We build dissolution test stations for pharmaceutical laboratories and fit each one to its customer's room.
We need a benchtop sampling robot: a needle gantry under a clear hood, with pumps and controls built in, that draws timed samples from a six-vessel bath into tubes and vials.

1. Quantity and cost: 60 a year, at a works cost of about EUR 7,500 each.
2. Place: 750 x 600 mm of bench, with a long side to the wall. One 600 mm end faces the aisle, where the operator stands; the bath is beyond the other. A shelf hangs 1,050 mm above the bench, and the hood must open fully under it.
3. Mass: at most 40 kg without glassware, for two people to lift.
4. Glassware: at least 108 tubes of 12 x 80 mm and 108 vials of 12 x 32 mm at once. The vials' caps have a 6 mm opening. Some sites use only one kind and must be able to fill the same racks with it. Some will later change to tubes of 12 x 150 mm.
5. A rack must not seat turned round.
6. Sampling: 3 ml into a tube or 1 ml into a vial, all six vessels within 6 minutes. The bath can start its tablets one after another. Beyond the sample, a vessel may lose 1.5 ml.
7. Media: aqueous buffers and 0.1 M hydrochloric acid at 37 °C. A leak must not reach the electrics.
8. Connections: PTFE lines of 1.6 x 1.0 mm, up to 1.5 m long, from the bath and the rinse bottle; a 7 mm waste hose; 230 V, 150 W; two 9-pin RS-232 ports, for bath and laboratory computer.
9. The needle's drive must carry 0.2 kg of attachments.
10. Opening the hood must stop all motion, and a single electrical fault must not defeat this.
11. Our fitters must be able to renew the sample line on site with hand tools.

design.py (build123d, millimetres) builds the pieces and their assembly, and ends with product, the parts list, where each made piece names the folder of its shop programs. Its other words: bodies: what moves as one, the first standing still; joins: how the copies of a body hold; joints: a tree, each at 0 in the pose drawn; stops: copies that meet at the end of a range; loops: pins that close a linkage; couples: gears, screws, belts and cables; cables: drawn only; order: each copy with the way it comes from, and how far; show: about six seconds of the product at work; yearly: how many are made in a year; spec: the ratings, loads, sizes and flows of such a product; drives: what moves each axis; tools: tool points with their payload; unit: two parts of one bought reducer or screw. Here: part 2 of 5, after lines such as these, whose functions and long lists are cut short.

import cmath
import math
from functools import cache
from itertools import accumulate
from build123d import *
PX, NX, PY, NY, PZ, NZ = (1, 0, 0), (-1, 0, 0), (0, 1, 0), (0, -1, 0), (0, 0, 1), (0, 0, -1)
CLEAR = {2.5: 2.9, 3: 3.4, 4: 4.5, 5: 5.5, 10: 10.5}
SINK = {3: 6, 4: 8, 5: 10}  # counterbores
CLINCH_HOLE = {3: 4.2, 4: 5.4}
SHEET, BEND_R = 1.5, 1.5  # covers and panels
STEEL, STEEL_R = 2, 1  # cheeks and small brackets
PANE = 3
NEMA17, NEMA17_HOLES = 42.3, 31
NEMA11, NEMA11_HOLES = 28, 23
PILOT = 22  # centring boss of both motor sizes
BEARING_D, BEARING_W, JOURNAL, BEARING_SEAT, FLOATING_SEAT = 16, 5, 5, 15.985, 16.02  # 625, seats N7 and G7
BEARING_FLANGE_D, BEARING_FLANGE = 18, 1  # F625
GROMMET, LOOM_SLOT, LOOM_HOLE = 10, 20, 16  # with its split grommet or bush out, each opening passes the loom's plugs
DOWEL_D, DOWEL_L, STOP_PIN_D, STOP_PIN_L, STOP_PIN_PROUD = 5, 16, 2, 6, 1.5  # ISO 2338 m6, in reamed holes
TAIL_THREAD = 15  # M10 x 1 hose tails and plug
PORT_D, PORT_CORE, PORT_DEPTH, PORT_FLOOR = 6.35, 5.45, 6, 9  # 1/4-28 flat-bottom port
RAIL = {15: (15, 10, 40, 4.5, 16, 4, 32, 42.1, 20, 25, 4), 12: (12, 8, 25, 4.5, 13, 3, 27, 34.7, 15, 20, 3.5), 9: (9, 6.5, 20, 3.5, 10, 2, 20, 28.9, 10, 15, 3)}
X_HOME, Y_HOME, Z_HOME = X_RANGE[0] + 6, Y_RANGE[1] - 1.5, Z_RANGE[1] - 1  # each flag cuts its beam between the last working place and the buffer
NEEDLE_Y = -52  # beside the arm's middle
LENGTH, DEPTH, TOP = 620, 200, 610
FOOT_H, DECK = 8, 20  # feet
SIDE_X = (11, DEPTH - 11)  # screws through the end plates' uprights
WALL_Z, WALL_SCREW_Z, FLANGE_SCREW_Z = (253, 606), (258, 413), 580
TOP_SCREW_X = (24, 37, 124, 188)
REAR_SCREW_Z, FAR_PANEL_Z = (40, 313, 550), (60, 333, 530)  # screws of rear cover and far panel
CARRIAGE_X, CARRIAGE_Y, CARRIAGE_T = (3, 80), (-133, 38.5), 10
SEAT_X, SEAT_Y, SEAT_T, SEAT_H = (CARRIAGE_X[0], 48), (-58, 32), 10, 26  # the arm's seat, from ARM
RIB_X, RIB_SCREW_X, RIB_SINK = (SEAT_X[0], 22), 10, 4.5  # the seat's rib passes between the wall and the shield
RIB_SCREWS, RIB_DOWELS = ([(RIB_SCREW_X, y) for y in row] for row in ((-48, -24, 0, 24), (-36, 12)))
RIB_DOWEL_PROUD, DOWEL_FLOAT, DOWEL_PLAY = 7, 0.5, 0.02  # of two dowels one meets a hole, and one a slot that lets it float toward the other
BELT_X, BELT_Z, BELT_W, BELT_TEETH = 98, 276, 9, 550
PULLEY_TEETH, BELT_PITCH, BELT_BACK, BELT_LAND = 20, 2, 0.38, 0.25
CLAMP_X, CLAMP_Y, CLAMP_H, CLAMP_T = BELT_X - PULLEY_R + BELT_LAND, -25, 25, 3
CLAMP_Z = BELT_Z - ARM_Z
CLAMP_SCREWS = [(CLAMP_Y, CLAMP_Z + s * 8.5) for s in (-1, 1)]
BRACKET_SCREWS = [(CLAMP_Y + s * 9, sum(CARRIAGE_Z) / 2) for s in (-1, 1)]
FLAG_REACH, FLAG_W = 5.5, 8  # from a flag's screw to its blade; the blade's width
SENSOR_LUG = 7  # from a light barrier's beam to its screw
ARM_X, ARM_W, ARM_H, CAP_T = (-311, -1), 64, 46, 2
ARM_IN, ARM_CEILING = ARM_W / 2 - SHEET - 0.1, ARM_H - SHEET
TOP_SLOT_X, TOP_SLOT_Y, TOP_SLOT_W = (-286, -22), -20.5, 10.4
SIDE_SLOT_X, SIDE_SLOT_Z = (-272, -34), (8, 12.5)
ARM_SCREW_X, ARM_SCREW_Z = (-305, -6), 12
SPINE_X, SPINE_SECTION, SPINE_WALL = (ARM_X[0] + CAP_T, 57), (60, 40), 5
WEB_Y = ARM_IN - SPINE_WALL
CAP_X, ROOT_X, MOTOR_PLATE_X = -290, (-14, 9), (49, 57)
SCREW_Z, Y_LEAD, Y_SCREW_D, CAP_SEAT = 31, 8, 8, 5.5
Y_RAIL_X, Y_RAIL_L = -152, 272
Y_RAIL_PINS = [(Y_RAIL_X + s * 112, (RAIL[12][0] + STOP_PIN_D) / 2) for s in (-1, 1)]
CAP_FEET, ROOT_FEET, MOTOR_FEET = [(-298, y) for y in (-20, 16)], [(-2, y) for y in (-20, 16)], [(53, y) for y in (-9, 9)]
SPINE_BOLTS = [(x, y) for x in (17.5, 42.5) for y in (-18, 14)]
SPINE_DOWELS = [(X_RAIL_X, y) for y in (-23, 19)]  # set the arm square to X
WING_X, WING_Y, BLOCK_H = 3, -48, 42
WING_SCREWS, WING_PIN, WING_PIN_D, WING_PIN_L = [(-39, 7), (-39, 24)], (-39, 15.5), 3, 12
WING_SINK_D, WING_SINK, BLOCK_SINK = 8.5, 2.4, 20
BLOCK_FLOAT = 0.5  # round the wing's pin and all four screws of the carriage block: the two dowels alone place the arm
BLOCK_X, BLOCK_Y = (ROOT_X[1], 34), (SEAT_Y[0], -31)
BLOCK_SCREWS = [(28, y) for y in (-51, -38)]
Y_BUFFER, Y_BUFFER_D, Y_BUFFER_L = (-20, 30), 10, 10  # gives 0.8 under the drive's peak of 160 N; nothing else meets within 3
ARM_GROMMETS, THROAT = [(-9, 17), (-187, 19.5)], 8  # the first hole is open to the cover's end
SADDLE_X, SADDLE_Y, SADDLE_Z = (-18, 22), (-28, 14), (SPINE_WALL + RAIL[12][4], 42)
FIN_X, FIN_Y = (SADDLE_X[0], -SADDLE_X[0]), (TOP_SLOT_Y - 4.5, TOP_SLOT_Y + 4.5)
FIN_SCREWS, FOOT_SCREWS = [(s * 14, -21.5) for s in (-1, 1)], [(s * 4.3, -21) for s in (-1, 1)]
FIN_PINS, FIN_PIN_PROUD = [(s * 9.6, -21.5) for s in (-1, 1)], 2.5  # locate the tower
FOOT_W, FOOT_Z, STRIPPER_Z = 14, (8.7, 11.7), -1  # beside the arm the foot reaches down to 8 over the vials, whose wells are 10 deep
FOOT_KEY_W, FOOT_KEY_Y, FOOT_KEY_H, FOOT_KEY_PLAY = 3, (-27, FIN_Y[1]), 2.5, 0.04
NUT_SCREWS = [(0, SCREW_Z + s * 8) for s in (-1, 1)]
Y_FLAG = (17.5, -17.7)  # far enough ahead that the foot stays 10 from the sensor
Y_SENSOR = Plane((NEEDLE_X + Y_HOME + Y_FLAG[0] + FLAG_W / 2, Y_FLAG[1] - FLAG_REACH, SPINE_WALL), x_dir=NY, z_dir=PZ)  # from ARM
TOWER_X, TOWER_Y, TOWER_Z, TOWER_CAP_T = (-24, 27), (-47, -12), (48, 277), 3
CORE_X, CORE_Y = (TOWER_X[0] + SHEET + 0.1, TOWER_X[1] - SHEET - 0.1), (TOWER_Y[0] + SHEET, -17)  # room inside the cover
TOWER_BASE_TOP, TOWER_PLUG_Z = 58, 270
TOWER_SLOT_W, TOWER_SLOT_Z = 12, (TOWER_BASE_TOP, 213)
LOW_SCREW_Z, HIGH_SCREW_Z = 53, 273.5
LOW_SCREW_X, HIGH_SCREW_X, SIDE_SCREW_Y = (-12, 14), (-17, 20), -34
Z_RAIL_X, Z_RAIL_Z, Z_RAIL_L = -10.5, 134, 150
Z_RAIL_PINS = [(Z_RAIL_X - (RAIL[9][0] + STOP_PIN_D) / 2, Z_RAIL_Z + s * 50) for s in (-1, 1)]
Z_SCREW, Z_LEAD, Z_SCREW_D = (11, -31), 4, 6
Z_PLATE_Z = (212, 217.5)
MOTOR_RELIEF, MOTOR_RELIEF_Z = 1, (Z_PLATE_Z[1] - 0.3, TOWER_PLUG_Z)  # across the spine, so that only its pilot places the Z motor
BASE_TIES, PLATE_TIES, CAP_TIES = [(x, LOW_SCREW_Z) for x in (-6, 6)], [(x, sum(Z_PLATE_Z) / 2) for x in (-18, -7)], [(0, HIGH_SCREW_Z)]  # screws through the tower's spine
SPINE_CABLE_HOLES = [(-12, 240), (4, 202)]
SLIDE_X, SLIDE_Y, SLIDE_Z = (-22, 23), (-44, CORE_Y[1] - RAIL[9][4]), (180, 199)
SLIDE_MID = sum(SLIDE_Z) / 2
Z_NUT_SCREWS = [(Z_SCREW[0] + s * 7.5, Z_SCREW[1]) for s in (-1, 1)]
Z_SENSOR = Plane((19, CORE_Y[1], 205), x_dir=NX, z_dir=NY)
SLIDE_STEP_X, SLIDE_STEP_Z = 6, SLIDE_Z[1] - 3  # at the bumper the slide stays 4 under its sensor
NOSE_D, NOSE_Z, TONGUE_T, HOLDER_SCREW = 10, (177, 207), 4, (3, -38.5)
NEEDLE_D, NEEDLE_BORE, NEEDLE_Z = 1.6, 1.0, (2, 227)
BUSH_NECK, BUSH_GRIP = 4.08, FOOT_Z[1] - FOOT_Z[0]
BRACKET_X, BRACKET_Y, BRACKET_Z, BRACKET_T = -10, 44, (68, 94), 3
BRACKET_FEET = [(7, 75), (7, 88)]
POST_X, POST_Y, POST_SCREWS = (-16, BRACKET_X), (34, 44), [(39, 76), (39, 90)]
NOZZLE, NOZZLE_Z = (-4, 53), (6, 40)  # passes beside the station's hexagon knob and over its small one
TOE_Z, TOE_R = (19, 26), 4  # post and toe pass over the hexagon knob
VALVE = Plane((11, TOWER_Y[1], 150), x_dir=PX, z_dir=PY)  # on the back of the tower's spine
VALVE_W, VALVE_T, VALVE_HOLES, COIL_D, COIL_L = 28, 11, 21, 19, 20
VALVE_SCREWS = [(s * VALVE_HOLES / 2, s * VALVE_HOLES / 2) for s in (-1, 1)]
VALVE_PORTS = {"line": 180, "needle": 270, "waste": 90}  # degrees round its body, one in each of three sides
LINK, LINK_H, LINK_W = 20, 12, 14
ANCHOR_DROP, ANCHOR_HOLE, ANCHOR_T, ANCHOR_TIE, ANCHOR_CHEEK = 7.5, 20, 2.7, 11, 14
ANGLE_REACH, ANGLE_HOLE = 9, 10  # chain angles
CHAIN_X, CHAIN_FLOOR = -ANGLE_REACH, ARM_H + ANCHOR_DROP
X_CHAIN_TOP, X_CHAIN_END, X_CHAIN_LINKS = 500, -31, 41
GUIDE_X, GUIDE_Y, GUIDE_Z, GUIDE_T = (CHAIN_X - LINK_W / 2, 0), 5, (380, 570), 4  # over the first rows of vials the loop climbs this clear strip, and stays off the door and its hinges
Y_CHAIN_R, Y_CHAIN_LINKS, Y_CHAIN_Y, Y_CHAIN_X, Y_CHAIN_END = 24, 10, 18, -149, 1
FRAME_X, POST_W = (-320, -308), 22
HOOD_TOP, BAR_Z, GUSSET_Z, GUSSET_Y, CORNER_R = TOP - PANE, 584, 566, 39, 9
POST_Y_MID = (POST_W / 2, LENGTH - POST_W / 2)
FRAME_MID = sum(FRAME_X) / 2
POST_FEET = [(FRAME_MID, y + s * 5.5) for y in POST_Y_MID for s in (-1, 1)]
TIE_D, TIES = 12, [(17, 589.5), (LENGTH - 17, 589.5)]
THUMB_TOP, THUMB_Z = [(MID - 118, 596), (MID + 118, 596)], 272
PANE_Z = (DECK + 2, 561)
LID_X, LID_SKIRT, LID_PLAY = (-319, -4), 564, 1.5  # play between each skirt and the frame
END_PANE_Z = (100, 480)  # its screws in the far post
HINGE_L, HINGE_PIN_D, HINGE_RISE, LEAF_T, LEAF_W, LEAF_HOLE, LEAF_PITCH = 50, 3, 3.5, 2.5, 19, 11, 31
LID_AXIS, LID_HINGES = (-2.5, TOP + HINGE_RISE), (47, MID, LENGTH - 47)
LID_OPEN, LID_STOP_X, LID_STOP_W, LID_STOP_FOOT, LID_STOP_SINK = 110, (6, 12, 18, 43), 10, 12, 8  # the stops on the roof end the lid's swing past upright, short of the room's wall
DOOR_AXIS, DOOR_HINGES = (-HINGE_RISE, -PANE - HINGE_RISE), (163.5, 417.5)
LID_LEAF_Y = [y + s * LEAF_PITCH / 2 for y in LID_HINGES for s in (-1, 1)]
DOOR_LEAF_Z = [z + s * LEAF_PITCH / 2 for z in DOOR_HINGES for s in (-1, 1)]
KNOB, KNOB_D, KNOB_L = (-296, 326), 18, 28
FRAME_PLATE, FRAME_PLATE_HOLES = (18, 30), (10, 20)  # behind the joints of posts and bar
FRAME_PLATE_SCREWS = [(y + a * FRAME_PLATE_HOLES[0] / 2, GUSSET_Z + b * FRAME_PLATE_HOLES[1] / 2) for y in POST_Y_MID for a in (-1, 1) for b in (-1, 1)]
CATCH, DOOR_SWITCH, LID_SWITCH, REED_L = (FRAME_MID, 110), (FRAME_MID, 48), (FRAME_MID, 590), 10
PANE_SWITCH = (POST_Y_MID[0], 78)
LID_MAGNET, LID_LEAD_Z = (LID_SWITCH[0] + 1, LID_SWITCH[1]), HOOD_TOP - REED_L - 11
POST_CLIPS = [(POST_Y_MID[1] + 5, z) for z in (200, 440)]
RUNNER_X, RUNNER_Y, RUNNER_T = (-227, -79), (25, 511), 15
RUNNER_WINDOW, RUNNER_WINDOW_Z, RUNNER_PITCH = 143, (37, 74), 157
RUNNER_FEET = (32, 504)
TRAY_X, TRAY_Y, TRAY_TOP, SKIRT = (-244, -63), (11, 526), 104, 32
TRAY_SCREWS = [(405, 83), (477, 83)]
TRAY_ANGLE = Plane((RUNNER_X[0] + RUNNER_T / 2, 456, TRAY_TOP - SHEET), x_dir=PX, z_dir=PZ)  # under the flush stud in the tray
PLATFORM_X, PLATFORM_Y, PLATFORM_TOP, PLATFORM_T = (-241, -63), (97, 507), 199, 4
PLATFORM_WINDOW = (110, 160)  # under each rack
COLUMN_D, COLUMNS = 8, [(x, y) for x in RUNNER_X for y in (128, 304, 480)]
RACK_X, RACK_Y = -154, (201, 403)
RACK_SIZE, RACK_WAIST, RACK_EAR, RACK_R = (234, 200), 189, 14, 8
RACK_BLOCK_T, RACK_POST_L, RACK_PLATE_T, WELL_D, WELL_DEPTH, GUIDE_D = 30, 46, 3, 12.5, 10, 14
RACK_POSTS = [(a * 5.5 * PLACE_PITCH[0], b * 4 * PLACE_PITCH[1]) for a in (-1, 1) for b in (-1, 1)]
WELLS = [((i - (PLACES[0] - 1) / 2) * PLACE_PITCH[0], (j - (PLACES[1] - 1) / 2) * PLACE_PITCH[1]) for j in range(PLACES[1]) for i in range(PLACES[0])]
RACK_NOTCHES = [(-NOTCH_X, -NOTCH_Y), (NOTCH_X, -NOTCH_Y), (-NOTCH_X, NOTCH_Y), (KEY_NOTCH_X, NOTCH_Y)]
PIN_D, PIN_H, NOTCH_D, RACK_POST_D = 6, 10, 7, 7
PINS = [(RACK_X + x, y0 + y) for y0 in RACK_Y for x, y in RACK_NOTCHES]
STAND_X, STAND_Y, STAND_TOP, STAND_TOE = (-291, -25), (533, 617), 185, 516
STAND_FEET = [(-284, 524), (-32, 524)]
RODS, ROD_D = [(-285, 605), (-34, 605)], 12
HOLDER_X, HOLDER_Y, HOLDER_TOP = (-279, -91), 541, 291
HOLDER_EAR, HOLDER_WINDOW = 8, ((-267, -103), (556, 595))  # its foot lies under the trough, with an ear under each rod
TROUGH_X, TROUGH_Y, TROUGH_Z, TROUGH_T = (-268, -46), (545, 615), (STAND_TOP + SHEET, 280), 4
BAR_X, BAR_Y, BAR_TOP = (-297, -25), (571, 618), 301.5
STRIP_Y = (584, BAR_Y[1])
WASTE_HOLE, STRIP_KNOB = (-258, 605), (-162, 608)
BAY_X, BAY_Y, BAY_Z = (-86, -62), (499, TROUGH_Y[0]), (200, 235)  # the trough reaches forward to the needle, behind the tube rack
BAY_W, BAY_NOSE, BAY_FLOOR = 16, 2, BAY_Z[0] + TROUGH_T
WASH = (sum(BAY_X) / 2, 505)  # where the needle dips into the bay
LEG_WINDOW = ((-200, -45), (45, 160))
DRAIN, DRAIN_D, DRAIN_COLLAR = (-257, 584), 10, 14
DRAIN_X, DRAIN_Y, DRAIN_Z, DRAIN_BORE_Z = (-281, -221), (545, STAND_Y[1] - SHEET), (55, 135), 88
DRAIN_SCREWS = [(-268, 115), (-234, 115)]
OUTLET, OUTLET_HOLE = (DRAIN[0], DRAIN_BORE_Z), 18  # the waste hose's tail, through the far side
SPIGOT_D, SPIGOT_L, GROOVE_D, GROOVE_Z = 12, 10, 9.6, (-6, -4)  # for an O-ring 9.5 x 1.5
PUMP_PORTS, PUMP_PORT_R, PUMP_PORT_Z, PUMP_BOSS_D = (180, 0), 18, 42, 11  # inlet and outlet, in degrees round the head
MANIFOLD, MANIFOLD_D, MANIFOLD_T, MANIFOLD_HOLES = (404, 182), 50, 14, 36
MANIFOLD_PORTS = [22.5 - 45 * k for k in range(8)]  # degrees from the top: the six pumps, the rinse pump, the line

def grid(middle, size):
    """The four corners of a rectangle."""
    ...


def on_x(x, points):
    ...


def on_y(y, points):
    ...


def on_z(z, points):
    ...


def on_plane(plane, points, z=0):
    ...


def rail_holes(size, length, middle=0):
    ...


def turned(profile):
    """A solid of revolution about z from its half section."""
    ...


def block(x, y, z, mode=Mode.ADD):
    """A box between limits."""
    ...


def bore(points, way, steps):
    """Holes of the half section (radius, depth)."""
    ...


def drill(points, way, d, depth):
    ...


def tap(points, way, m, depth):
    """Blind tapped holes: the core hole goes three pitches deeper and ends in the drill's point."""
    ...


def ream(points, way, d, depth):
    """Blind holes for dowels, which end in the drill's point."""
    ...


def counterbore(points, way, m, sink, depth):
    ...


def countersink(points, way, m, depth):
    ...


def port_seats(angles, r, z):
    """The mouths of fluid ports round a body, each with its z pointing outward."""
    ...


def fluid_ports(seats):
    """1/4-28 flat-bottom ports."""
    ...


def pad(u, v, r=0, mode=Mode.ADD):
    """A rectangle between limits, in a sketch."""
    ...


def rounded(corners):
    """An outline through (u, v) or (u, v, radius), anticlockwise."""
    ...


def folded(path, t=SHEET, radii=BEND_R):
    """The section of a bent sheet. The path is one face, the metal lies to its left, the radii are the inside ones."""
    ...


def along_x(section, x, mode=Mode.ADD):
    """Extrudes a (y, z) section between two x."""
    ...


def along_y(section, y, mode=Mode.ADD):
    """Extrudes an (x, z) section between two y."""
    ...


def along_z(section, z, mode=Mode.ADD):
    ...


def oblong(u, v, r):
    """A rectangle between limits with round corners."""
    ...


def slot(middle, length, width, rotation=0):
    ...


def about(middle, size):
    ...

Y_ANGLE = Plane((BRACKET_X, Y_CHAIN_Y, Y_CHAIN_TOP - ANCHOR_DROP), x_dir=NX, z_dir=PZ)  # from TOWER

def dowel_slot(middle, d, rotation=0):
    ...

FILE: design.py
def make_arm_seat():
    """Stands on the X carriage with its rib, and reaches back over the shield's floor to carry the arm."""
    (front, back), (near, far), step = SEAT_X, SEAT_Y, -ARM_W / 2
    with BuildPart() as seat:
        along_z(rounded([(front, near, 2), (BLOCK_X[1], near, 2), (BLOCK_X[1], step, 6.5), (back, step, 2), (back, far, 2), (front, far, 2)]), (-SEAT_T, 0))
        along_z(oblong(RIB_X, SEAT_Y, 2), (-SEAT_H, -SEAT_T))
        counterbore(on_z(0, RIB_SCREWS), NZ, 4, RIB_SINK, SEAT_H)
        ream(on_z(-SEAT_H, RIB_DOWELS[:1]), PZ, DOWEL_D, RIB_DOWEL_PROUD + 1)
        along_z(dowel_slot(RIB_DOWELS[1], DOWEL_D, 90), (-SEAT_H, RIB_DOWEL_PROUD + 1 - SEAT_H), Mode.SUBTRACT)
        drill(on_z(0, SPINE_DOWELS[:1]), NZ, DOWEL_D, SEAT_T)  # reamed
        along_z(dowel_slot(SPINE_DOWELS[1], DOWEL_D, 90), (-SEAT_T, 0), Mode.SUBTRACT)
        tap(on_z(0, SPINE_BOLTS[:2]), NZ, 4, 9)
        drill(on_z(0, SPINE_BOLTS[2:] + BLOCK_SCREWS), NZ, 4, SEAT_T)
    return seat.part


def floating_holes(points, way, d, sink, depth):
    """Counterbored holes in which an M4 screw finds its own place."""
    r = 2 + BLOCK_FLOAT
    bore(points, way, [(d / 2, 0), (d / 2, sink), (r, sink), (r, depth)])


def make_carriage_block():
    """The black block in the wall's slot. It is slid over the pin of the dowelled arm, drawn against the wing, and only then screwed down."""
    with BuildPart() as stop:
        along_z(oblong(BLOCK_X, BLOCK_Y, 2), (0, BLOCK_H))
        floating_holes(on_z(BLOCK_H, BLOCK_SCREWS), NZ, SINK[4], BLOCK_SINK, BLOCK_H)
        tap(on_x(BLOCK_X[0], WING_SCREWS), PX, 4, 9.5)
        ream(on_x(BLOCK_X[0], [WING_PIN]), PX, WING_PIN_D + 2 * BLOCK_FLOAT, 8)  # left as drilled
    return stop.part


def make_belt_bracket():
    y, z = about((CLAMP_Y, CLAMP_Z), (30, CLAMP_H))
    with BuildPart() as bracket:
        block((CARRIAGE_X[1], CLAMP_X), y, z)
        block((CLAMP_X - BELT_LAND - BELT_BACK, CLAMP_X), y, (CLAMP_Z - BELT_W / 2 - 0.5, CLAMP_Z + BELT_W / 2 + 0.5), Mode.SUBTRACT)  # bed for the belt's back
        counterbore(on_x(CLAMP_X, BRACKET_SCREWS), NX, 4, 6, CLAMP_X - CARRIAGE_X[1])
        drill(on_x(CLAMP_X, CLAMP_SCREWS), NX, 3, CLAMP_X - CARRIAGE_X[1])
    return bracket.part


def make_belt_clamp():
    """Its grooves take the teeth of the 2 mm pitch belt."""
    y, z = about((CLAMP_Y, CLAMP_Z), (22, CLAMP_H))
    with BuildPart() as clamp:
        block((CLAMP_X, CLAMP_X + CLAMP_T), y, z)
        with BuildSketch() as grooves:
            with Locations((CLAMP_Y, CLAMP_Z)):
                with GridLocations(BELT_PITCH, 0, 9, 1):
                    SlotOverall(BELT_W + 2.5, 1.5, rotation=90)
        along_x(grooves.sketch, (CLAMP_X, CLAMP_X + 0.8), Mode.SUBTRACT)
        drill(on_x(CLAMP_X, CLAMP_SCREWS), PX, CLEAR[3], CLAMP_T)
    return clamp.part


def make_home_flag():
    with BuildPart() as flag:
        along_y(folded([(-3.5, 0), (FLAG_REACH + 0.4, 0), (FLAG_REACH + 0.4, 9)], 0.8, 0.8), (-FLAG_W / 2, FLAG_W / 2))
        drill([(0, 0, 0)], PZ, CLEAR[3], 0.8)
    return flag.part


# ================================================================ arm
def arm_core():
    """Section of the blocks that stand in the spine and carry the cover."""
    return rounded([(-ARM_IN, SPINE_WALL), (WEB_Y, SPINE_WALL), (WEB_Y, ARM_CEILING), (-ARM_IN, ARM_CEILING, 2)])


def make_arm_spine():  # aluminium angle 60 x 40 x 5
    with BuildPart() as spine:
        block(SPINE_X, (ARM_IN - SPINE_SECTION[0], ARM_IN), (0, SPINE_WALL))
        block(SPINE_X, (WEB_Y, ARM_IN), (0, SPINE_SECTION[1]))
        drill([(x, 0, 0) for x in rail_holes(12, Y_RAIL_L, Y_RAIL_X)] + on_plane(Y_SENSOR, [(0, SENSOR_LUG)], -SPINE_WALL), PZ, 3, SPINE_WALL)
        countersink(on_z(0, CAP_FEET + ROOT_FEET + MOTOR_FEET), PZ, 4, SPINE_WALL)
        drill(on_z(0, SPINE_BOLTS), PZ, CLEAR[4], SPINE_WALL)
        drill(on_z(0, SPINE_DOWELS), PZ, DOWEL_D, SPINE_WALL)  # reamed
        drill(on_z(0, Y_RAIL_PINS), PZ, STOP_PIN_D, SPINE_WALL)  # reamed
        drill([(x, ARM_IN, ARM_SCREW_Z) for x in ARM_SCREW_X], NY, 3, SPINE_WALL)
    return spine.part


X_ANCHOR_SCREW, Y_ANCHOR_SCREW = (CHAIN_X, X_CHAIN_END + ANCHOR_HOLE), (Y_CHAIN_X - ANCHOR_HOLE, Y_CHAIN_Y)
CAP_TOP_SCREW = (ARM_SCREW_X[0], 0)


def make_root_block():
    with BuildPart() as root:
        along_x(arm_core(), ROOT_X)
        along_x(rounded([(WING_Y, 1), (-33, 1), (-33, SPINE_WALL, 2), (-ARM_IN, SPINE_WALL), (-ARM_IN, BLOCK_H), (WING_Y, BLOCK_H)]), (WING_X, ROOT_X[1]))
        along_x(oblong((10, ARM_W), (24, ARM_W), 4.2), ROOT_X, Mode.SUBTRACT)  # cable way
        drill([(ROOT_X[0], 0, SCREW_Z)], PX, BEARING_SEAT, ROOT_X[1] - ROOT_X[0])  # an F625 bearing in each end
        floating_holes(on_x(WING_X, WING_SCREWS), PX, WING_SINK_D, WING_SINK, ROOT_X[1] - WING_X)
        drill(on_x(WING_X, [WING_PIN]), PX, WING_PIN_D, ROOT_X[1] - WING_X)  # reamed
        tap(on_z(SPINE_WALL, ROOT_FEET), PZ, 4, 8.5)
        tap(on_x(ROOT_X[0], [Y_BUFFER]), PX, 3, 7)
        tap([(ARM_SCREW_X[1], -ARM_IN, ARM_SCREW_Z)], PY, 3, 5.5)
        tap(on_z(ARM_CEILING, [X_ANCHOR_SCREW]), NZ, 3, 5)
    return root.part


def make_y_motor_plate():
    thick = MOTOR_PLATE_X[1] - MOTOR_PLATE_X[0]
    with BuildPart() as plate:
        along_x(rounded([(-22, SPINE_WALL), (22, SPINE_WALL), (22, SCREW_Z + 21, 3), (-22, SCREW_Z + 21, 3)]), MOTOR_PLATE_X)
        drill([(MOTOR_PLATE_X[0], 0, SCREW_Z)], PX, PILOT + 0.1, thick)  # NEMA 17
        counterbore(on_x(MOTOR_PLATE_X[0], grid((0, SCREW_Z), (NEMA17_HOLES, NEMA17_HOLES))), PX, 3, 3.5, thick)
        tap(on_z(SPINE_WALL, MOTOR_FEET), PZ, 4, 8.5)
    return plate.part


def make_arm_cap():
    with BuildPart() as cap:
        along_x(oblong((-ARM_W / 2, ARM_W / 2), (0, ARM_H), 3), (ARM_X[0], SPINE_X[0]))
        along_x(arm_core(), (SPINE_X[0], CAP_X))
        bore([(CAP_X, 0, SCREW_Z)], NX, [(FLOATING_SEAT / 2, 0), (FLOATING_SEAT / 2, CAP_SEAT), (6.5, CAP_SEAT), (6.5, 8)])  # 625 bearing, free along the screw
        tap(on_z(SPINE_WALL, CAP_FEET), PZ, 4, 8.5)
        tap(on_x(CAP_X, [Y_BUFFER]), NX, 3, 7)
        tap([(ARM_SCREW_X[0], -ARM_IN, ARM_SCREW_Z)], PY, 3, 5.5)
        tap(on_z(ARM_CEILING, [CAP_TOP_SCREW]), NZ, 3, 5.5)
    return cap.part


def make_arm_cover():
    half = ARM_W / 2
    with BuildPart() as cover:
        along_x(folded([(half, 0), (half, ARM_H), (-half, ARM_H), (-half, 0)]), (SPINE_X[0], ARM_X[1]))
        with BuildSketch(Plane.XY.offset(ARM_CEILING)):
            with Locations((sum(TOP_SLOT_X) / 2, TOP_SLOT_Y)):
                SlotOverall(TOP_SLOT_X[1] - TOP_SLOT_X[0], TOP_SLOT_W)
        extrude(amount=SHEET, mode=Mode.SUBTRACT)
        along_y(oblong(SIDE_SLOT_X, SIDE_SLOT_Z, 0.5), (-half, SHEET - half), Mode.SUBTRACT)
        for s in (-1, 1):
            drill([(x, s * half, ARM_SCREW_Z) for x in ARM_SCREW_X], (0, -s, 0), CLEAR[3], SHEET)
        drill(on_z(ARM_H, [CAP_TOP_SCREW, X_ANCHOR_SCREW]), NZ, CLEAR[3], SHEET)
        drill(on_z(ARM_H, [Y_ANCHOR_SCREW]), NZ, CLINCH_HOLE[3], SHEET)
        x, y = ARM_GROMMETS[0]
        drill([(x, y, ARM_H)], NZ, GROMMET, SHEET)
        block((x, ARM_X[1]), (y - THROAT / 2, y + THROAT / 2), (ARM_CEILING, ARM_H), Mode.SUBTRACT)
        along_z(slot(ARM_GROMMETS[1], LOOM_SLOT, GROMMET), (ARM_CEILING, ARM_H), Mode.SUBTRACT)
    return cover.part


# ================================================================ Y carriage and tower
Y_BLOCK_SCREWS = grid((0, 0), RAIL[12][8:10])
Z_BLOCK_SCREWS = grid((Z_RAIL_X, SLIDE_MID), (RAIL[9][9], RAIL[9][8]))


def make_y_carriage():
    with BuildPart() as carriage:
        block(SADDLE_X, SADDLE_Y, SADDLE_Z)
        along_z(oblong(FIN_X, FIN_Y, 4), (SADDLE_Z[1], TOWER_Z[0]))  # the fin comes through the cover's slot
        along_z(oblong((-FOOT_W / 2, FOOT_W / 2), (SADDLE_Y[0], -RAIL[12][6] / 2), 1), (FOOT_Z[1], SADDLE_Z[0]))  # seat of the foot; the rail's block bears on its side
        along_z(slot((0, sum(FOOT_KEY_Y) / 2), FOOT_KEY_Y[1] - FOOT_KEY_Y[0], FOOT_KEY_W - FOOT_KEY_PLAY, 90), (FOOT_Z[1] - FOOT_KEY_H, FOOT_Z[1]))  # key for the foot
        drill([(SADDLE_X[0], 0, SCREW_Z)], PX, 11.2, SADDLE_X[1] - SADDLE_X[0])
        tap(on_x(SADDLE_X[0], NUT_SCREWS), PX, 3, 6)
        counterbore(on_z(SADDLE_Z[1], Y_BLOCK_SCREWS), NZ, 3, 19, SADDLE_Z[1] - SADDLE_Z[0])
        counterbore(on_z(TOWER_Z[0], FOOT_SCREWS), NZ, 3, TOWER_Z[0] - FOOT_Z[0] - 20, TOWER_Z[0] - FOOT_Z[1])
        tap(on_z(TOWER_Z[0], FIN_SCREWS), NZ, 4, 8)
        ream(on_z(TOWER_Z[0], FIN_PINS[:1]), NZ, STOP_PIN_D, FIN_PIN_PROUD + 1)
        along_z(dowel_slot(FIN_PINS[1], STOP_PIN_D), (TOWER_Z[0] - FIN_PIN_PROUD - 1, TOWER_Z[0]), Mode.SUBTRACT)
        tap(on_z(SADDLE_Z[0], [Y_FLAG]), PZ, 3, 6.5)
    return carriage.part


def make_guide_foot():
    """Its forked tail slides onto the Y carriage's key. Its sole holds a vial down as the needle leaves, and hides the raised point."""
    half = FOOT_W / 2
    with BuildPart() as foot:
        with BuildSketch(Plane.XY.offset(STRIPPER_Z)):
            pad((-half, half), (NEEDLE_Y, FIN_Y[1]))
            with Locations((0, NEEDLE_Y)):
                Circle(half)
            with Locations((0, FOOT_KEY_Y[1])):
                SlotOverall(2 * (FOOT_KEY_Y[1] - FOOT_KEY_Y[0]), FOOT_KEY_W, rotation=90, mode=Mode.SUBTRACT)
        extrude(amount=FOOT_Z[1] - STRIPPER_Z)
        block((-half, half), (-ARM_W / 2 - 1, FIN_Y[1]), (STRIPPER_Z, FOOT_Z[0]), Mode.SUBTRACT)
        drill(on_z(FOOT_Z[0], FOOT_SCREWS), PZ, 3, BUSH_GRIP)
        bore([(0, NEEDLE_Y, STRIPPER_Z)], PZ, [(3, 0), (3, FOOT_Z[0] - STRIPPER_Z), (2, FOOT_Z[0] - STRIPPER_Z), (2, FOOT_Z[1] - STRIPPER_Z)])  # reamed 4 for the bush
    return foot.part


def make_guide_bush():
    """Its barb springs out inside the foot, under the step of the bore."""
    neck = BUSH_NECK / 2
    with BuildPart() as bush:
        add(turned([(0.9, -BUSH_GRIP - 1.5), (1.7, -BUSH_GRIP - 1.5), (2.2, -BUSH_GRIP - 0.3), (2.2, -BUSH_GRIP), (neck, -BUSH_GRIP), (neck, 0), (3.2, 0), (3.2, 8.6), (2.8, 9), (0.9, 9)]))
    return bush.part


def tower_core():
    return rounded([(CORE_X[0], CORE_Y[0], 2), (CORE_X[1], CORE_Y[0], 2), (CORE_X[1], CORE_Y[1]), (CORE_X[0], CORE_Y[1])])


def make_tower_base():
    with BuildPart() as base:
        along_z(tower_core(), (TOWER_Z[0], TOWER_BASE_TOP))
        bore(on_z(TOWER_BASE_TOP, FIN_SCREWS), NZ, [(3.75, 0), (3.75, 4), (CLEAR[4] / 2, 4), (CLEAR[4] / 2, TOWER_BASE_TOP - TOWER_Z[0])])
        ream(on_z(TOWER_Z[0], FIN_PINS), PZ, STOP_PIN_D, STOP_PIN_L - 1)
        tap(on_y(CORE_Y[1], BASE_TIES), NY, 3, 8)
        tap([(x, CORE_Y[0], LOW_SCREW_Z) for x in LOW_SCREW_X], PY, 3, 5.5)
        tap([(CORE_X[0], SIDE_SCREW_Y, LOW_SCREW_Z)], PX, 3, 5.5)
    return base.part


def make_tower_spine():
    thick = TOWER_Y[1] - CORE_Y[1]
    with BuildPart() as spine:
        block(CORE_X, (CORE_Y[1], TOWER_Y[1]), TOWER_Z)
        block(CORE_X, (CORE_Y[1], CORE_Y[1] + MOTOR_RELIEF), MOTOR_RELIEF_Z, Mode.SUBTRACT)
        drill(on_plane(VALVE, VALVE_SCREWS), NY, 3, thick)
        drill(on_y(CORE_Y[1], [(Z_RAIL_X, z) for z in rail_holes(9, Z_RAIL_L, Z_RAIL_Z)] + BRACKET_FEET) + on_plane(Z_SENSOR, [(0, SENSOR_LUG)]), PY, 3, thick)
        countersink(on_y(TOWER_Y[1], BASE_TIES + PLATE_TIES + CAP_TIES), NY, 3, thick)
        drill(on_y(CORE_Y[1], Z_RAIL_PINS), PY, STOP_PIN_D, thick)  # reamed
        drill(on_y(CORE_Y[1], SPINE_CABLE_HOLES), PY, LOOM_HOLE, thick)
    return spine.part


def make_z_motor_plate():
    thick = Z_PLATE_Z[1] - Z_PLATE_Z[0]
    with BuildPart() as plate:
        along_z(tower_core(), Z_PLATE_Z)
        drill([(*Z_SCREW, Z_PLATE_Z[1])], NZ, PILOT + 0.1, thick)  # NEMA 11
        drill(on_z(Z_PLATE_Z[1], grid(Z_SCREW, (NEMA11_HOLES, NEMA11_HOLES))), NZ, CLEAR[2.5], thick)
        tap(on_y(CORE_Y[1], PLATE_TIES), NY, 3, 8)
    return plate.part


def make_tower_cap():
    with BuildPart() as cap:
        along_z(oblong(TOWER_X, TOWER_Y, 3), (TOWER_Z[1], TOWER_Z[1] + TOWER_CAP_T))
        along_z(tower_core(), (TOWER_PLUG_Z, TOWER_Z[1]))
        tap(on_y(CORE_Y[1], CAP_TIES), NY, 3, 8)
        tap([(x, CORE_Y[0], HIGH_SCREW_Z) for x in HIGH_SCREW_X], PY, 3, 5.5)
        tap([(CORE_X[0], SIDE_SCREW_Y, HIGH_SCREW_Z)], PX, 3, 5.5)
    return cap.part


TOWER_FRONT_SCREWS = [(x, LOW_SCREW_Z) for x in LOW_SCREW_X] + [(x, HIGH_SCREW_Z) for x in HIGH_SCREW_X]
TOWER_SIDE_SCREWS = [(SIDE_SCREW_Y, z) for z in (LOW_SCREW_Z, HIGH_SCREW_Z)]

def make_tower_cover():
    with BuildPart() as cover:
        along_z(folded([(TOWER_X[0], TOWER_Y[1]), (TOWER_X[0], TOWER_Y[0]), (TOWER_X[1], TOWER_Y[0]), (TOWER_X[1], TOWER_Y[1])]), TOWER_Z)
        along_y(oblong((-TOWER_SLOT_W / 2, TOWER_SLOT_W / 2), TOWER_SLOT_Z, 5), (TOWER_Y[0], CORE_Y[0]), Mode.SUBTRACT)
        drill(on_y(TOWER_Y[0], TOWER_FRONT_SCREWS), PY, CLEAR[3], SHEET)
        drill(on_x(TOWER_X[0], TOWER_SIDE_SCREWS), PX, CLEAR[3], SHEET)
    return cover.part


def make_z_slide():
    back, height = CORE_Y[1] - 4.5, SLIDE_Z[1] - SLIDE_Z[0]
    with BuildPart() as slide:
        along_z(rounded([(SLIDE_X[0], SLIDE_Y[0]), (SLIDE_X[1], SLIDE_Y[0]), (SLIDE_X[1], back), (4, back), (4, SLIDE_Y[1], 4.2), (SLIDE_X[0], SLIDE_Y[1])]), SLIDE_Z)
        block((SLIDE_STEP_X, SLIDE_X[1]), (SLIDE_Y[0], back), (SLIDE_STEP_Z, SLIDE_Z[1]), Mode.SUBTRACT)
        block((Z_SENSOR.origin.X - 1, Z_SENSOR.origin.X + 1), (back - 4.5, back), (SLIDE_STEP_Z, Z_SENSOR.origin.Z - Z_HOME))  # flag for the home sensor
        drill([(*Z_SCREW, SLIDE_Z[1])], NZ, 9.2, height)
        tap(on_z(SLIDE_Z[0], Z_NUT_SCREWS), PZ, 2.5, 6.5)
        tap(on_z(SLIDE_Z[1], [HOLDER_SCREW]), NZ, 3, 5)
        counterbore(on_y(SLIDE_Y[0], Z_BLOCK_SCREWS), PY, 3, 3.5, SLIDE_Y[1] - SLIDE_Y[0])
    return slide.part


def make_needle_holder():
    half = NOSE_D / 2
    with BuildPart() as holder:
        with BuildSketch(Plane.XY.offset(NOSE_Z[0])):
            pad((-half, half), (NEEDLE_Y, SLIDE_Y[0]))
            with Locations((0, NEEDLE_Y)):
                Circle(half)
        extrude(amount=NOSE_Z[1] - NOSE_Z[0])
        block((-12, 7), (SLIDE_Y[0], -28), (SLIDE_Z[1], SLIDE_Z[1] + TONGUE_T))
        drill([(*HOLDER_SCREW, SLIDE_Z[1])], PZ, CLEAR[3], TONGUE_T)
        fluid_ports([Location((0, NEEDLE_Y, NOSE_Z[1]))])
        bore([(0, NEEDLE_Y, NOSE_Z[1])], NZ, [(0.85, 0), (0.85, PORT_DEPTH + 14), (1.25, PORT_DEPTH + 14), (1.25, NOSE_Z[1] - NOSE_Z[0])])
    return holder.part


def capillary(length):
    with BuildPart() as tube:
        with BuildSketch():
            Circle(NEEDLE_D / 2)
            Circle(NEEDLE_BORE / 2, mode=Mode.SUBTRACT)
        extrude(amount=length)
    return tube.part


NEEDLE_BEVEL = 60


def make_needle():
    with BuildPart() as needle:
        add(capillary(NEEDLE_Z[1] - NEEDLE_Z[0]))
        tip = NEEDLE_D / 2 * math.tan(math.radians(NEEDLE_BEVEL))
        split(bisect_by=Plane((0, 0, tip), z_dir=(-math.sin(math.radians(NEEDLE_BEVEL)), 0, math.cos(math.radians(NEEDLE_BEVEL)))))
    return needle.part


def make_nozzle():
    return capillary(NOZZLE_Z[1] - NOZZLE_Z[0])


def make_tower_bracket():
    with BuildPart() as bracket:
        along_z(folded([(BRACKET_X, BRACKET_Y), (BRACKET_X, TOWER_Y[1]), (14, TOWER_Y[1])], BRACKET_T, BEND_R), BRACKET_Z)
        drill(on_y(TOWER_Y[1], BRACKET_FEET), PY, CLEAR[3], BRACKET_T)
        drill(on_x(BRACKET_X, POST_SCREWS) + on_plane(Y_ANGLE, [(0, 0)], -ANGLE_HOLE), PX, 3, BRACKET_T)
    return bracket.part


def make_nozzle_post():
    """Reaches down beside the arm, where its toe holds the waste nozzle."""
    toe_y, top = (NOZZLE[1] - TOE_R, NOZZLE[1] + TOE_R), BRACKET_Z[1] + 2
    with BuildPart() as post:
        along_x(rounded([(POST_Y[0], TOE_Z[0], 2), (toe_y[1], TOE_Z[0], 2), (toe_y[1], TOE_Z[1], 2), (POST_Y[1], TOE_Z[1], 4.2), (POST_Y[1], top, 2), (POST_Y[0], top, 2)]), POST_X)
        along_x(oblong(toe_y, TOE_Z, 2), (POST_X[1], NOZZLE[0] + TOE_R))
        drill(on_x(POST_X[0], POST_SCREWS), PX, CLEAR[3], POST_X[1] - POST_X[0])
        drill([(*NOZZLE, TOE_Z[0])], PZ, 1.7, TOE_Z[1] - TOE_Z[0])
    return post.part


def make_chain_angle():
    with BuildPart() as angle:
        along_y(folded([(17, 0), (0, 0), (0, -16)], STEEL, STEEL_R), (-LINK_W / 2, LINK_W / 2))
        drill([(ANGLE_REACH, 0, 0)], NZ, CLINCH_HOLE[3], STEEL)
        drill([(0, 0, -ANGLE_HOLE)], PX, CLEAR[3], STEEL)
    return angle.part


def make_tail_angle():
    """The chain lies in its corner, over the screw."""
    with BuildPart() as angle:
        add(make_chain_angle())
        countersink([(STEEL, 0, -ANGLE_HOLE)], NX, 3, STEEL)
    return angle.part


def make_chain_guide():
    """Bonded on edge to the wall; a notch bridges the wall's screw."""
    y = (GUIDE_Y, GUIDE_Y + GUIDE_T)
    with BuildPart() as guide:
        along_y(rounded([(GUIDE_X[0], GUIDE_Z[0], 5), (GUIDE_X[1], GUIDE_Z[0]), (GUIDE_X[1], GUIDE_Z[1]), (GUIDE_X[0], GUIDE_Z[1], 5)]), y)
        along_y(slot((GUIDE_X[1], WALL_SCREW_Z[1]), 14, 6, 90), y, Mode.SUBTRACT)
    return guide.part


# ================================================================ hood
def post(y):
    with BuildPart() as bar:
        block(FRAME_X, (y - POST_W / 2, y + POST_W / 2), (DECK, GUSSET_Z))
        tap([(x, v, DECK) for x, v in POST_FEET if abs(v - y) < POST_W], PZ, 4, 15)
        tap([(FRAME_X[1], v, z) for v, z in FRAME_PLATE_SCREWS if abs(v - y) < POST_W and z < GUSSET_Z], NX, 3, 7.5)
        drill([(FRAME_X[0], y, THUMB_Z)], PX, 4, FRAME_X[1] - FRAME_X[0])
    return bar.part


def make_near_post():
    with BuildPart() as bar:
        add(post(POST_Y_MID[0]))
        drill(on_y(0, [CATCH]), PY, 6.1, 3)
        bore(on_y(0, [DOOR_SWITCH]), PY, [(3.05, 0), (3.05, REED_L), (2, REED_L + 0.63), (2, POST_W)])
        bore(on_x(FRAME_X[0], [PANE_SWITCH]), PX, [(3.05, 0), (3.05, REED_L), (2, REED_L + 0.63), (2, FRAME_X[1] - FRAME_X[0])])
    return bar.part


def make_far_post():
    with BuildPart() as bar:
        add(post(POST_Y_MID[1]))
        tap([(FRAME_MID, LENGTH, z) for z in END_PANE_Z], NY, 3, 8.5)
        tap(on_x(FRAME_X[1], POST_CLIPS), NX, 3, 8)
    return bar.part


def make_top_bar():
    half = [(0, HOOD_TOP, CORNER_R), (0, GUSSET_Z), (POST_W, GUSSET_Z), (GUSSET_Y, BAR_Z, 8)]
    thick = FRAME_X[1] - FRAME_X[0]
    with BuildPart() as bar:
        along_x(rounded(half + [(LENGTH - c[0], *c[1:]) for c in half[::-1]]), FRAME_X)
        countersink(on_x(FRAME_X[0], TIES), PX, 5, thick)
        drill(on_x(FRAME_X[0], THUMB_TOP), PX, 4, thick)
        tap([(FRAME_X[1], y, z) for y, z in FRAME_PLATE_SCREWS if z > GUSSET_Z], NX, 3, 7.5)
        bore(on_z(HOOD_TOP, [LID_SWITCH]), NZ, [(3.05, 0), (3.05, REED_L), (2.25, REED_L + 0.48), (2.25, REED_L + 14), (0, REED_L + 15.35)])
        drill([(FRAME_X[1], LID_SWITCH[1], LID_LEAD_Z)], NX, 4.2, thick / 2)
    return bar.part


def make_frame_plate():
    with BuildPart() as plate:
        along_z(oblong(*about((0, 0), FRAME_PLATE), 3), (0, STEEL))
        drill(on_z(0, grid((0, 0), FRAME_PLATE_HOLES)), PZ, CLEAR[3], STEEL)
    return plate.part


def spacer_rod(d, length, m, depth, m_top=None):
    """A round rod along z, tapped at both ends."""
    with BuildPart() as rod:
        Cylinder(d / 2, length, align=(Align.CENTER, Align.CENTER, Align.MIN))
        chamfer(rod.edges().filter_by(GeomType.CIRCLE), 0.3)
        tap([(0, 0, 0)], PZ, m, depth)
        tap([(0, 0, length)], NZ, m_top or m, depth)
    return rod.part


def make_tie_rod():
    return spacer_rod(TIE_D, -SHEET - FRAME_X[1], 5, 15, 4)


def make_lid():
    out = LID_PLAY + PANE
    with BuildPart() as lid:
        along_x(folded([(LENGTH + out, LID_SKIRT), (LENGTH + out, TOP), (-out, TOP), (-out, LID_SKIRT)], PANE, CORNER_R), LID_X)
        drill([(LID_AXIS[0] - LEAF_HOLE, y, TOP) for y in LID_LEAF_Y], NZ, CLEAR[4], PANE)
        drill(on_z(TOP, [LID_MAGNET]), NZ, 6.1, PANE)
    return lid.part


def make_lid_stop():
    """Screwed through the roof into an end plate. The open lid comes to lie on its slope."""
    front, crest, back, end = LID_STOP_X
    lean, foot = math.radians(LID_OPEN - 90), TOP + LID_STOP_FOOT
    low, high = (LID_AXIS[1] + (x - LID_AXIS[0]) / math.tan(lean) + HINGE_RISE / math.sin(lean) for x in (front, crest))
    with BuildPart() as stop:
        along_y(rounded([(front, TOP), (end, TOP), (end, foot, 2), (back, foot, 2), (back, high, 2), (crest, high), (front, low)]), (-LID_STOP_W / 2, LID_STOP_W / 2))
        counterbore([(x, 0, foot) for x in TOP_SCREW_X[:2]], NZ, 3, LID_STOP_SINK, LID_STOP_FOOT)
    return stop.part


THUMB_SCREWS = THUMB_TOP + [(y, THUMB_Z) for y in POST_Y_MID]


def make_front_pane():
    with BuildPart() as pane:
        along_x(rounded([(0, PANE_Z[0], 2), (LENGTH, PANE_Z[0], 2), (LENGTH, HOOD_TOP, CORNER_R), (0, HOOD_TOP, CORNER_R)]), (FRAME_X[0] - PANE, FRAME_X[0]))
        drill(on_x(FRAME_X[0], THUMB_SCREWS), NX, 5, PANE)
        drill(on_x(FRAME_X[0], [PANE_SWITCH]), NX, 6.1, PANE)
    return pane.part


def make_door():
    with BuildPart() as door:
        along_y(oblong((FRAME_X[0], DOOR_AXIS[0] - 3), PANE_Z, 2), (-PANE, 0))
        drill(on_y(0, [(DOOR_AXIS[0] - LEAF_HOLE, z) for z in DOOR_LEAF_Z] + [KNOB]), NY, CLEAR[4], PANE)
        drill(on_y(0, [CATCH, DOOR_SWITCH]), NY, 6.1, PANE)
    return door.part


END_PANE_SCREWS = [(FRAME_MID, z) for z in END_PANE_Z] + [(SIDE_X[0], z) for z in FAR_PANEL_Z]


def make_end_pane():
    with BuildPart() as pane:
        along_y(oblong((FRAME_X[0], SIDE_X[0] + 8), PANE_Z, 2), (LENGTH, LENGTH + PANE))
        drill(on_y(LENGTH, END_PANE_SCREWS), PY, CLEAR[3], PANE)
        drill(on_y(LENGTH, [OUTLET]), PY, OUTLET_HOLE, PANE)
    return pane.part


def make_door_knob():
    with BuildPart() as knob:
        Cylinder(KNOB_D / 2, KNOB_L, align=(Align.CENTER, Align.CENTER, Align.MIN))
        chamfer(knob.edges().filter_by(GeomType.CIRCLE), 0.8)
        tap([(0, 0, 0)], PZ, 4, 9)
    return knob.part


# ================================================================ tray, platform and racks
TRAY_STUD, TRAY_ANGLE_SCREW = on_plane(TRAY_ANGLE, [(ANGLE_REACH, 0)], SHEET)[0], on_plane(TRAY_ANGLE, [(STEEL, 0)], -ANGLE_HOLE)[0]


def make_runner():
    top, middle = TRAY_TOP - SHEET, sum(RUNNER_Y) / 2
    with BuildPart() as runner:
        with BuildSketch() as outline:
            pad(RUNNER_Y, (DECK, top))
            for k in (-1, 0, 1):
                pad(*about((middle + k * RUNNER_PITCH, sum(RUNNER_WINDOW_Z) / 2), (RUNNER_WINDOW, RUNNER_WINDOW_Z[1] - RUNNER_WINDOW_Z[0])), 10, Mode.SUBTRACT)
        along_x(outline.sketch, (-RUNNER_T / 2, RUNNER_T / 2))
        tap([(0, y, DECK) for y in RUNNER_FEET], PZ, 4, 15)
        tap([(0, y, top) for x, y in COLUMNS[:3]], NZ, 4, 11)
        drill(on_x(-RUNNER_T / 2, TRAY_SCREWS + [TRAY_ANGLE_SCREW[1:]]), PX, 3, RUNNER_T)
    return runner.part


def make_tray():
    low, gap = TRAY_TOP - SKIRT, SHEET + BEND_R + 0.5
    with BuildPart() as tray:
        along_y(folded([(TRAY_X[1], low), (TRAY_X[1], TRAY_TOP), (TRAY_X[0], TRAY_TOP), (TRAY_X[0], low)]), (TRAY_Y[0] + gap, TRAY_Y[1] - gap))
        along_x(folded([(TRAY_Y[1], low), (TRAY_Y[1], TRAY_TOP), (TRAY_Y[0], TRAY_TOP), (TRAY_Y[0], low)]), (TRAY_X[0] + gap, TRAY_X[1] - gap))
        for x in TRAY_X:  # the long skirts close the corners below the reliefs
            block((x, x + math.copysign(SHEET, RACK_X - x)), (TRAY_Y[0] + SHEET + 0.5, TRAY_Y[1] - SHEET - 0.5), (low, TRAY_TOP - gap - 1))
        drill(on_z(TRAY_TOP, COLUMNS), NZ, CLEAR[4], SHEET)
        drill(on_z(TRAY_TOP, PINS), NZ, CLEAR[3], SHEET)
        drill([TRAY_STUD], NZ, 4, SHEET)
        drill(on_x(TRAY_X[0], TRAY_SCREWS), PX, CLEAR[3], SHEET)
    return tray.part


def make_column():
    return spacer_rod(COLUMN_D, PLATFORM_TOP - PLATFORM_T - TRAY_TOP, 4, 11)


def make_platform():
    with BuildPart() as platform:
        along_z(oblong(PLATFORM_X, PLATFORM_Y, 8), (PLATFORM_TOP - PLATFORM_T, PLATFORM_TOP))
        for y in RACK_Y:
            along_z(oblong(*about((RACK_X, y), PLATFORM_WINDOW), 10), (PLATFORM_TOP - PLATFORM_T, PLATFORM_TOP), Mode.SUBTRACT)
        countersink(on_z(PLATFORM_TOP, COLUMNS), NZ, 4, PLATFORM_T)
        drill(on_z(PLATFORM_TOP, PINS), NZ, CLEAR[3], PLATFORM_T)
    return platform.part


def make_locating_pin():
    """Its nose leads a rack in from 3 aside."""
    with BuildPart() as pin:
        add(turned([(0, 0), (PIN_D / 2 - 0.2, 0), (PIN_D / 2, 0.2), (PIN_D / 2, PIN_H - 4), (PIN_D / 2 - 0.8, PIN_H - 1.6), (0.5, PIN_H), (0, PIN_H)]))
        tap([(0, 0, 0)], PZ, 3, 5.5)
    return pin.part


def rack_outline(hand):
    """Shared by block and plate, left and right handed: the rack is turned over end for end, and stands between the pins either way up."""
    x, ear, waist = RACK_SIZE[0] / 2, RACK_SIZE[1] / 2, RACK_WAIST / 2
    half = [(x, -ear, RACK_R), (x, ear, RACK_R), (x - RACK_EAR, ear, 4), (x - RACK_EAR - 8, waist, 8)]
    half = [(x - RACK_EAR - 8, -waist, 8), (x - RACK_EAR, -ear, 4), *half]
    with BuildSketch() as outline:
        add(rounded(half + [(-u, -v, r) for u, v, r in half]))
        with Locations(*[(hand * u, v) for u, v in RACK_NOTCHES]):
            Circle(NOTCH_D / 2, mode=Mode.SUBTRACT)
    return outline.sketch


def make_rack_block():
    """Wells on one face hold vials, those on the other the ends of the tubes."""
    with BuildPart() as rack:
        along_z(rack_outline(1), (0, RACK_BLOCK_T))
        drill(on_z(0, WELLS), PZ, WELL_D, WELL_DEPTH)
        drill(on_z(RACK_BLOCK_T, WELLS), NZ, WELL_D, WELL_DEPTH)
        counterbore(on_z(0, RACK_POSTS), PZ, 3, 20, RACK_BLOCK_T)
    return rack.part


def make_rack_plate():
    with BuildPart() as plate:
        with BuildSketch():
            add(rack_outline(-1))
            with Locations(*WELLS):
                Circle(GUIDE_D / 2, mode=Mode.SUBTRACT)
        extrude(amount=RACK_PLATE_T)
        countersink(on_z(RACK_PLATE_T, RACK_POSTS), NZ, 3, RACK_PLATE_T)
    return plate.part


def make_rack_post():
    return spacer_rod(RACK_POST_D, RACK_POST_L, 3, 8.5)


# ================================================================ rinse and waste station
def make_stand():
    with BuildPart() as stand:
        along_x(folded([(STAND_Y[1], STAND_TOP), (STAND_Y[0], STAND_TOP), (STAND_Y[0], DECK + SHEET), (STAND_TOE, DECK + SHEET)]), STAND_X)
        drill(on_z(DECK, STAND_FEET), PZ, CLEAR[4], SHEET)
        drill(on_z(STAND_TOP, RODS), NZ, CLEAR[5], SHEET)
        drill(on_z(STAND_TOP, [DRAIN]), NZ, DRAIN_COLLAR + 1, SHEET)  # the trough lifts out with its pipe
    return stand.part


def make_stand_leg():  # a piece of its own, as the brake can't close so deep a channel
    top = STAND_TOP - SHEET
    with BuildPart() as leg:
        along_x(folded([(STAND_Y[1], DECK), (STAND_Y[1], top), (RODS[0][1] - 8, top)]), STAND_X)
        drill(on_z(top, RODS), NZ, CLEAR[5], SHEET)
        drill(on_y(STAND_Y[1], DRAIN_SCREWS), NY, CLEAR[4], SHEET)
        drill(on_y(STAND_Y[1], [OUTLET]), NY, OUTLET_HOLE, SHEET)
        along_y(oblong(*LEG_WINDOW, 10), (STAND_Y[1] - SHEET, STAND_Y[1]), Mode.SUBTRACT)
    return leg.part


def make_trough_holder():
    """The polished shield beside the tube rack: a plain sheet, that stands on a foot under the trough."""
    (left, rod_y), (right, _) = RODS
    with BuildPart() as holder:
        along_x(folded([(HOLDER_Y, HOLDER_TOP), (HOLDER_Y, STAND_TOP), (rod_y, STAND_TOP)]), HOLDER_X)
        along_z(slot(((left + right) / 2, rod_y), right - left + ROD_D, 2 * HOLDER_EAR), (STAND_TOP, TROUGH_Z[0]))
        along_z(oblong(*HOLDER_WINDOW, 3), (STAND_TOP, TROUGH_Z[0]), Mode.SUBTRACT)
        drill(on_z(STAND_TOP, RODS), PZ, CLEAR[5], SHEET)
    return holder.part


def make_trough_floor():
    with BuildPart() as floor:
        block(TROUGH_X, TROUGH_Y, (TROUGH_Z[0], TROUGH_Z[0] + TROUGH_T))
        drill(on_z(TROUGH_Z[0], [DRAIN]), PZ, DRAIN_D + 0.1, TROUGH_T)
    return floor.part


def make_trough_side():
    with BuildPart() as side:
        block(TROUGH_X, (0, TROUGH_T), (TROUGH_Z[0] + TROUGH_T, TROUGH_Z[1]))
    return side.part


def make_trough_front():
    with BuildPart() as front:
        add(make_trough_side())
        along_y(oblong((WASH[0] - BAY_W / 2, WASH[0] + BAY_W / 2), (BAY_FLOOR, BAY_Z[1] - TROUGH_T), 1), (0, TROUGH_T), Mode.SUBTRACT)  # opens into the bay
    return front.part


def make_trough_bay():
    """Open on top for the needle, and at the back to the trough, on whose front it is cemented."""
    with BuildPart() as bay:
        along_z(rounded([(BAY_X[0], BAY_Y[0], 10), (BAY_X[1], BAY_Y[0], 10), (BAY_X[1], BAY_Y[1]), (BAY_X[0], BAY_Y[1])]), BAY_Z)
        along_z(slot((WASH[0], BAY_Y[1]), 2 * (BAY_Y[1] - BAY_Y[0] - BAY_NOSE), BAY_W, 90), (BAY_FLOOR, BAY_Z[1]), Mode.SUBTRACT)
    return bay.part


def make_trough_end():
    with BuildPart() as end:
        block((0, TROUGH_T), (TROUGH_Y[0] + TROUGH_T, TROUGH_Y[1] - TROUGH_T), (TROUGH_Z[0] + TROUGH_T, TROUGH_Z[1]))
    return end.part


def make_station_rod():
    return spacer_rod(ROD_D, TROUGH_Z[1] - TROUGH_Z[0], 5, 15)


def make_station_bar():
    """The trough's lid."""
    thick = BAR_TOP - TROUGH_Z[1]
    with BuildPart() as bar:
        along_z(rounded([(BAR_X[0], BAR_Y[0], 10), (BAR_X[1], BAR_Y[0], 3), (BAR_X[1], BAR_Y[1], 3), (BAR_X[0], BAR_Y[1], 3)]), (TROUGH_Z[1], BAR_TOP))
        drill(on_z(BAR_TOP, RODS[:1]), NZ, CLEAR[5], thick)
        counterbore(on_z(BAR_TOP, RODS[1:]), NZ, 5, 13.5, thick)
        drill(on_z(BAR_TOP, [WASTE_HOLE]), NZ, 6, thick)
        tap(on_z(BAR_TOP, [STRIP_KNOB]), NZ, 4, 10)
    return bar.part


def make_station_strip():
    with BuildPart() as strip:
        top = BAR_TOP + SHEET
        along_y(folded([(BAR_X[1], top), (BAR_X[0] - 3, top), (BAR_X[0] - 3, top - 14)]), STRIP_Y)
        drill(on_z(top, RODS[:1]), NZ, CLEAR[5], SHEET)
        drill(on_z(top, [WASTE_HOLE]), NZ, 6, SHEET)
        drill(on_z(top, [STRIP_KNOB]), NZ, CLEAR[4], SHEET)
    return strip.part


def make_drain_block():
    with BuildPart() as drain:
        along_z(oblong(DRAIN_X, DRAIN_Y, 3), DRAIN_Z)
        for mouth, way, reach in (((DRAIN_X[0], DRAIN[1]), PX, DRAIN[0] - DRAIN_X[0]), ((DRAIN[0], DRAIN_Y[1]), NY, DRAIN_Y[1] - DRAIN[1])):
            bore([(*mouth, DRAIN_BORE_Z)], way, [(5, 0), (5, TAIL_THREAD + 2), (4.5, TAIL_THREAD + 2), (4.5, reach + 6), (0, reach + 8.7)])  # M10 x 1 for plug and hose tail
        bore([(*DRAIN, DRAIN_Z[1])], NZ, [(SPIGOT_D / 2 + 0.8, 0), (SPIGOT_D / 2, 0.8), (SPIGOT_D / 2, SPIGOT_L + 1), (3, SPIGOT_L + 1), (3, DRAIN_Z[1] - DRAIN_BORE_Z)])
        tap(on_y(DRAIN_Y[1], DRAIN_SCREWS), NY, 4, 12.5)
    return drain.part


def make_drain_pipe():
    top, spigot = TROUGH_Z[0] + TROUGH_T - DRAIN_Z[1], SPIGOT_D / 2 - 0.05
    groove = [(spigot, GROOVE_Z[0]), (GROOVE_D / 2, GROOVE_Z[0]), (GROOVE_D / 2, GROOVE_Z[1]), (spigot, GROOVE_Z[1])]
    with BuildPart() as pipe:
        add(turned([(3, -SPIGOT_L), (spigot - 0.5, -SPIGOT_L), (spigot, 1 - SPIGOT_L), *groove, (spigot, 0), (DRAIN_COLLAR / 2, 0), (DRAIN_COLLAR / 2, 14), (DRAIN_D / 2, 16), (DRAIN_D / 2, top), (3, top)]))
    return pipe.part


# ================================================================ bought units
UP = (Align.CENTER, Align.CENTER, Align.MIN)
DOWN = (Align.CENTER, Align.CENTER, Align.MAX)
CAP_HEAD, BUTTON_HEAD, CONE_HEAD = {2.5: (4.5, 2.5), 3: (5.5, 3), 4: (7, 4), 5: (8.5, 5)}, {2.5: (4.7, 1.4), 3: (5.7, 1.65), 4: (7.6, 2.2)}, {3: 1.86, 4: 2.48, 5: 3.1}
NUT = {4: (7, 3.2), 5: (8, 4.7), 10: (16, 5)}
WASHER_T, LOCK_WASHER_T, RING_SPACER = 0.8, 0.5, ROOT_X[1] - ROOT_X[0] - 2 * (BEARING_W - BEARING_FLANGE)
CLINCH_BODY, CLINCH_SHANK = {3: (6.3, 1.5), 4: (7.9, 2)}, 0.9
SHAFT_D, SHAFT_L, SHAFT_FLAT = 5, 24, 2  # NEMA 17 D shaft
X_MOTOR_L, Y_MOTOR_L, Z_MOTOR_L, PUMP_MOTOR_L = 48, 40, 51, 40
PULLEY_HUB, PULLEY_FLANGE, PULLEY_D = 7, 1, 16
PULLEY_Z = BELT_Z - (BELT_W + 1) / 2 - PULLEY_FLANGE - PULLEY_HUB
COUPLING_X, COUPLING_L, COUPLING_SCREWS = 18, 25, (4, 21)
PUMP_PLUG, INDEX_CAP = 17, 8
Y_NUT_FLANGE, Z_NUT_FLANGE, Z_SCREW_L = 3.5, 3, 158
SENSOR_T, FITTING_H, INLET_T, FAN_T, TRAY_GAP, CLIP_T, TAG_T = 2, 6, 3, 25, 8, 1.2, 0.8
PUMP_SEATS = port_seats(PUMP_PORTS, PUMP_PORT_R, PUMP_PORT_Z)
MANIFOLD_SEATS = port_seats(MANIFOLD_PORTS, MANIFOLD_D / 2, MANIFOLD_T / 2)
VALVE_SEATS = port_seats(VALVE_PORTS.values(), VALVE_W / 2, VALVE_T / 2)
SUPPLY_SIZE, SUPPLY_TERMINALS = (97, 159, 30), {name: (9.5 * k - 28.5, 72, 17) for k, name in enumerate(("-V", "-V 2", "+V", "+V 2", "PE", "N", "L"))}


def revolved(profile):
    with BuildPart() as part:
        add(turned(profile))
    return part.part


def hexagon(across):
    with BuildSketch() as section:
        RegularPolygon(across / 2, 6, major_radius=False)
    return section.sketch
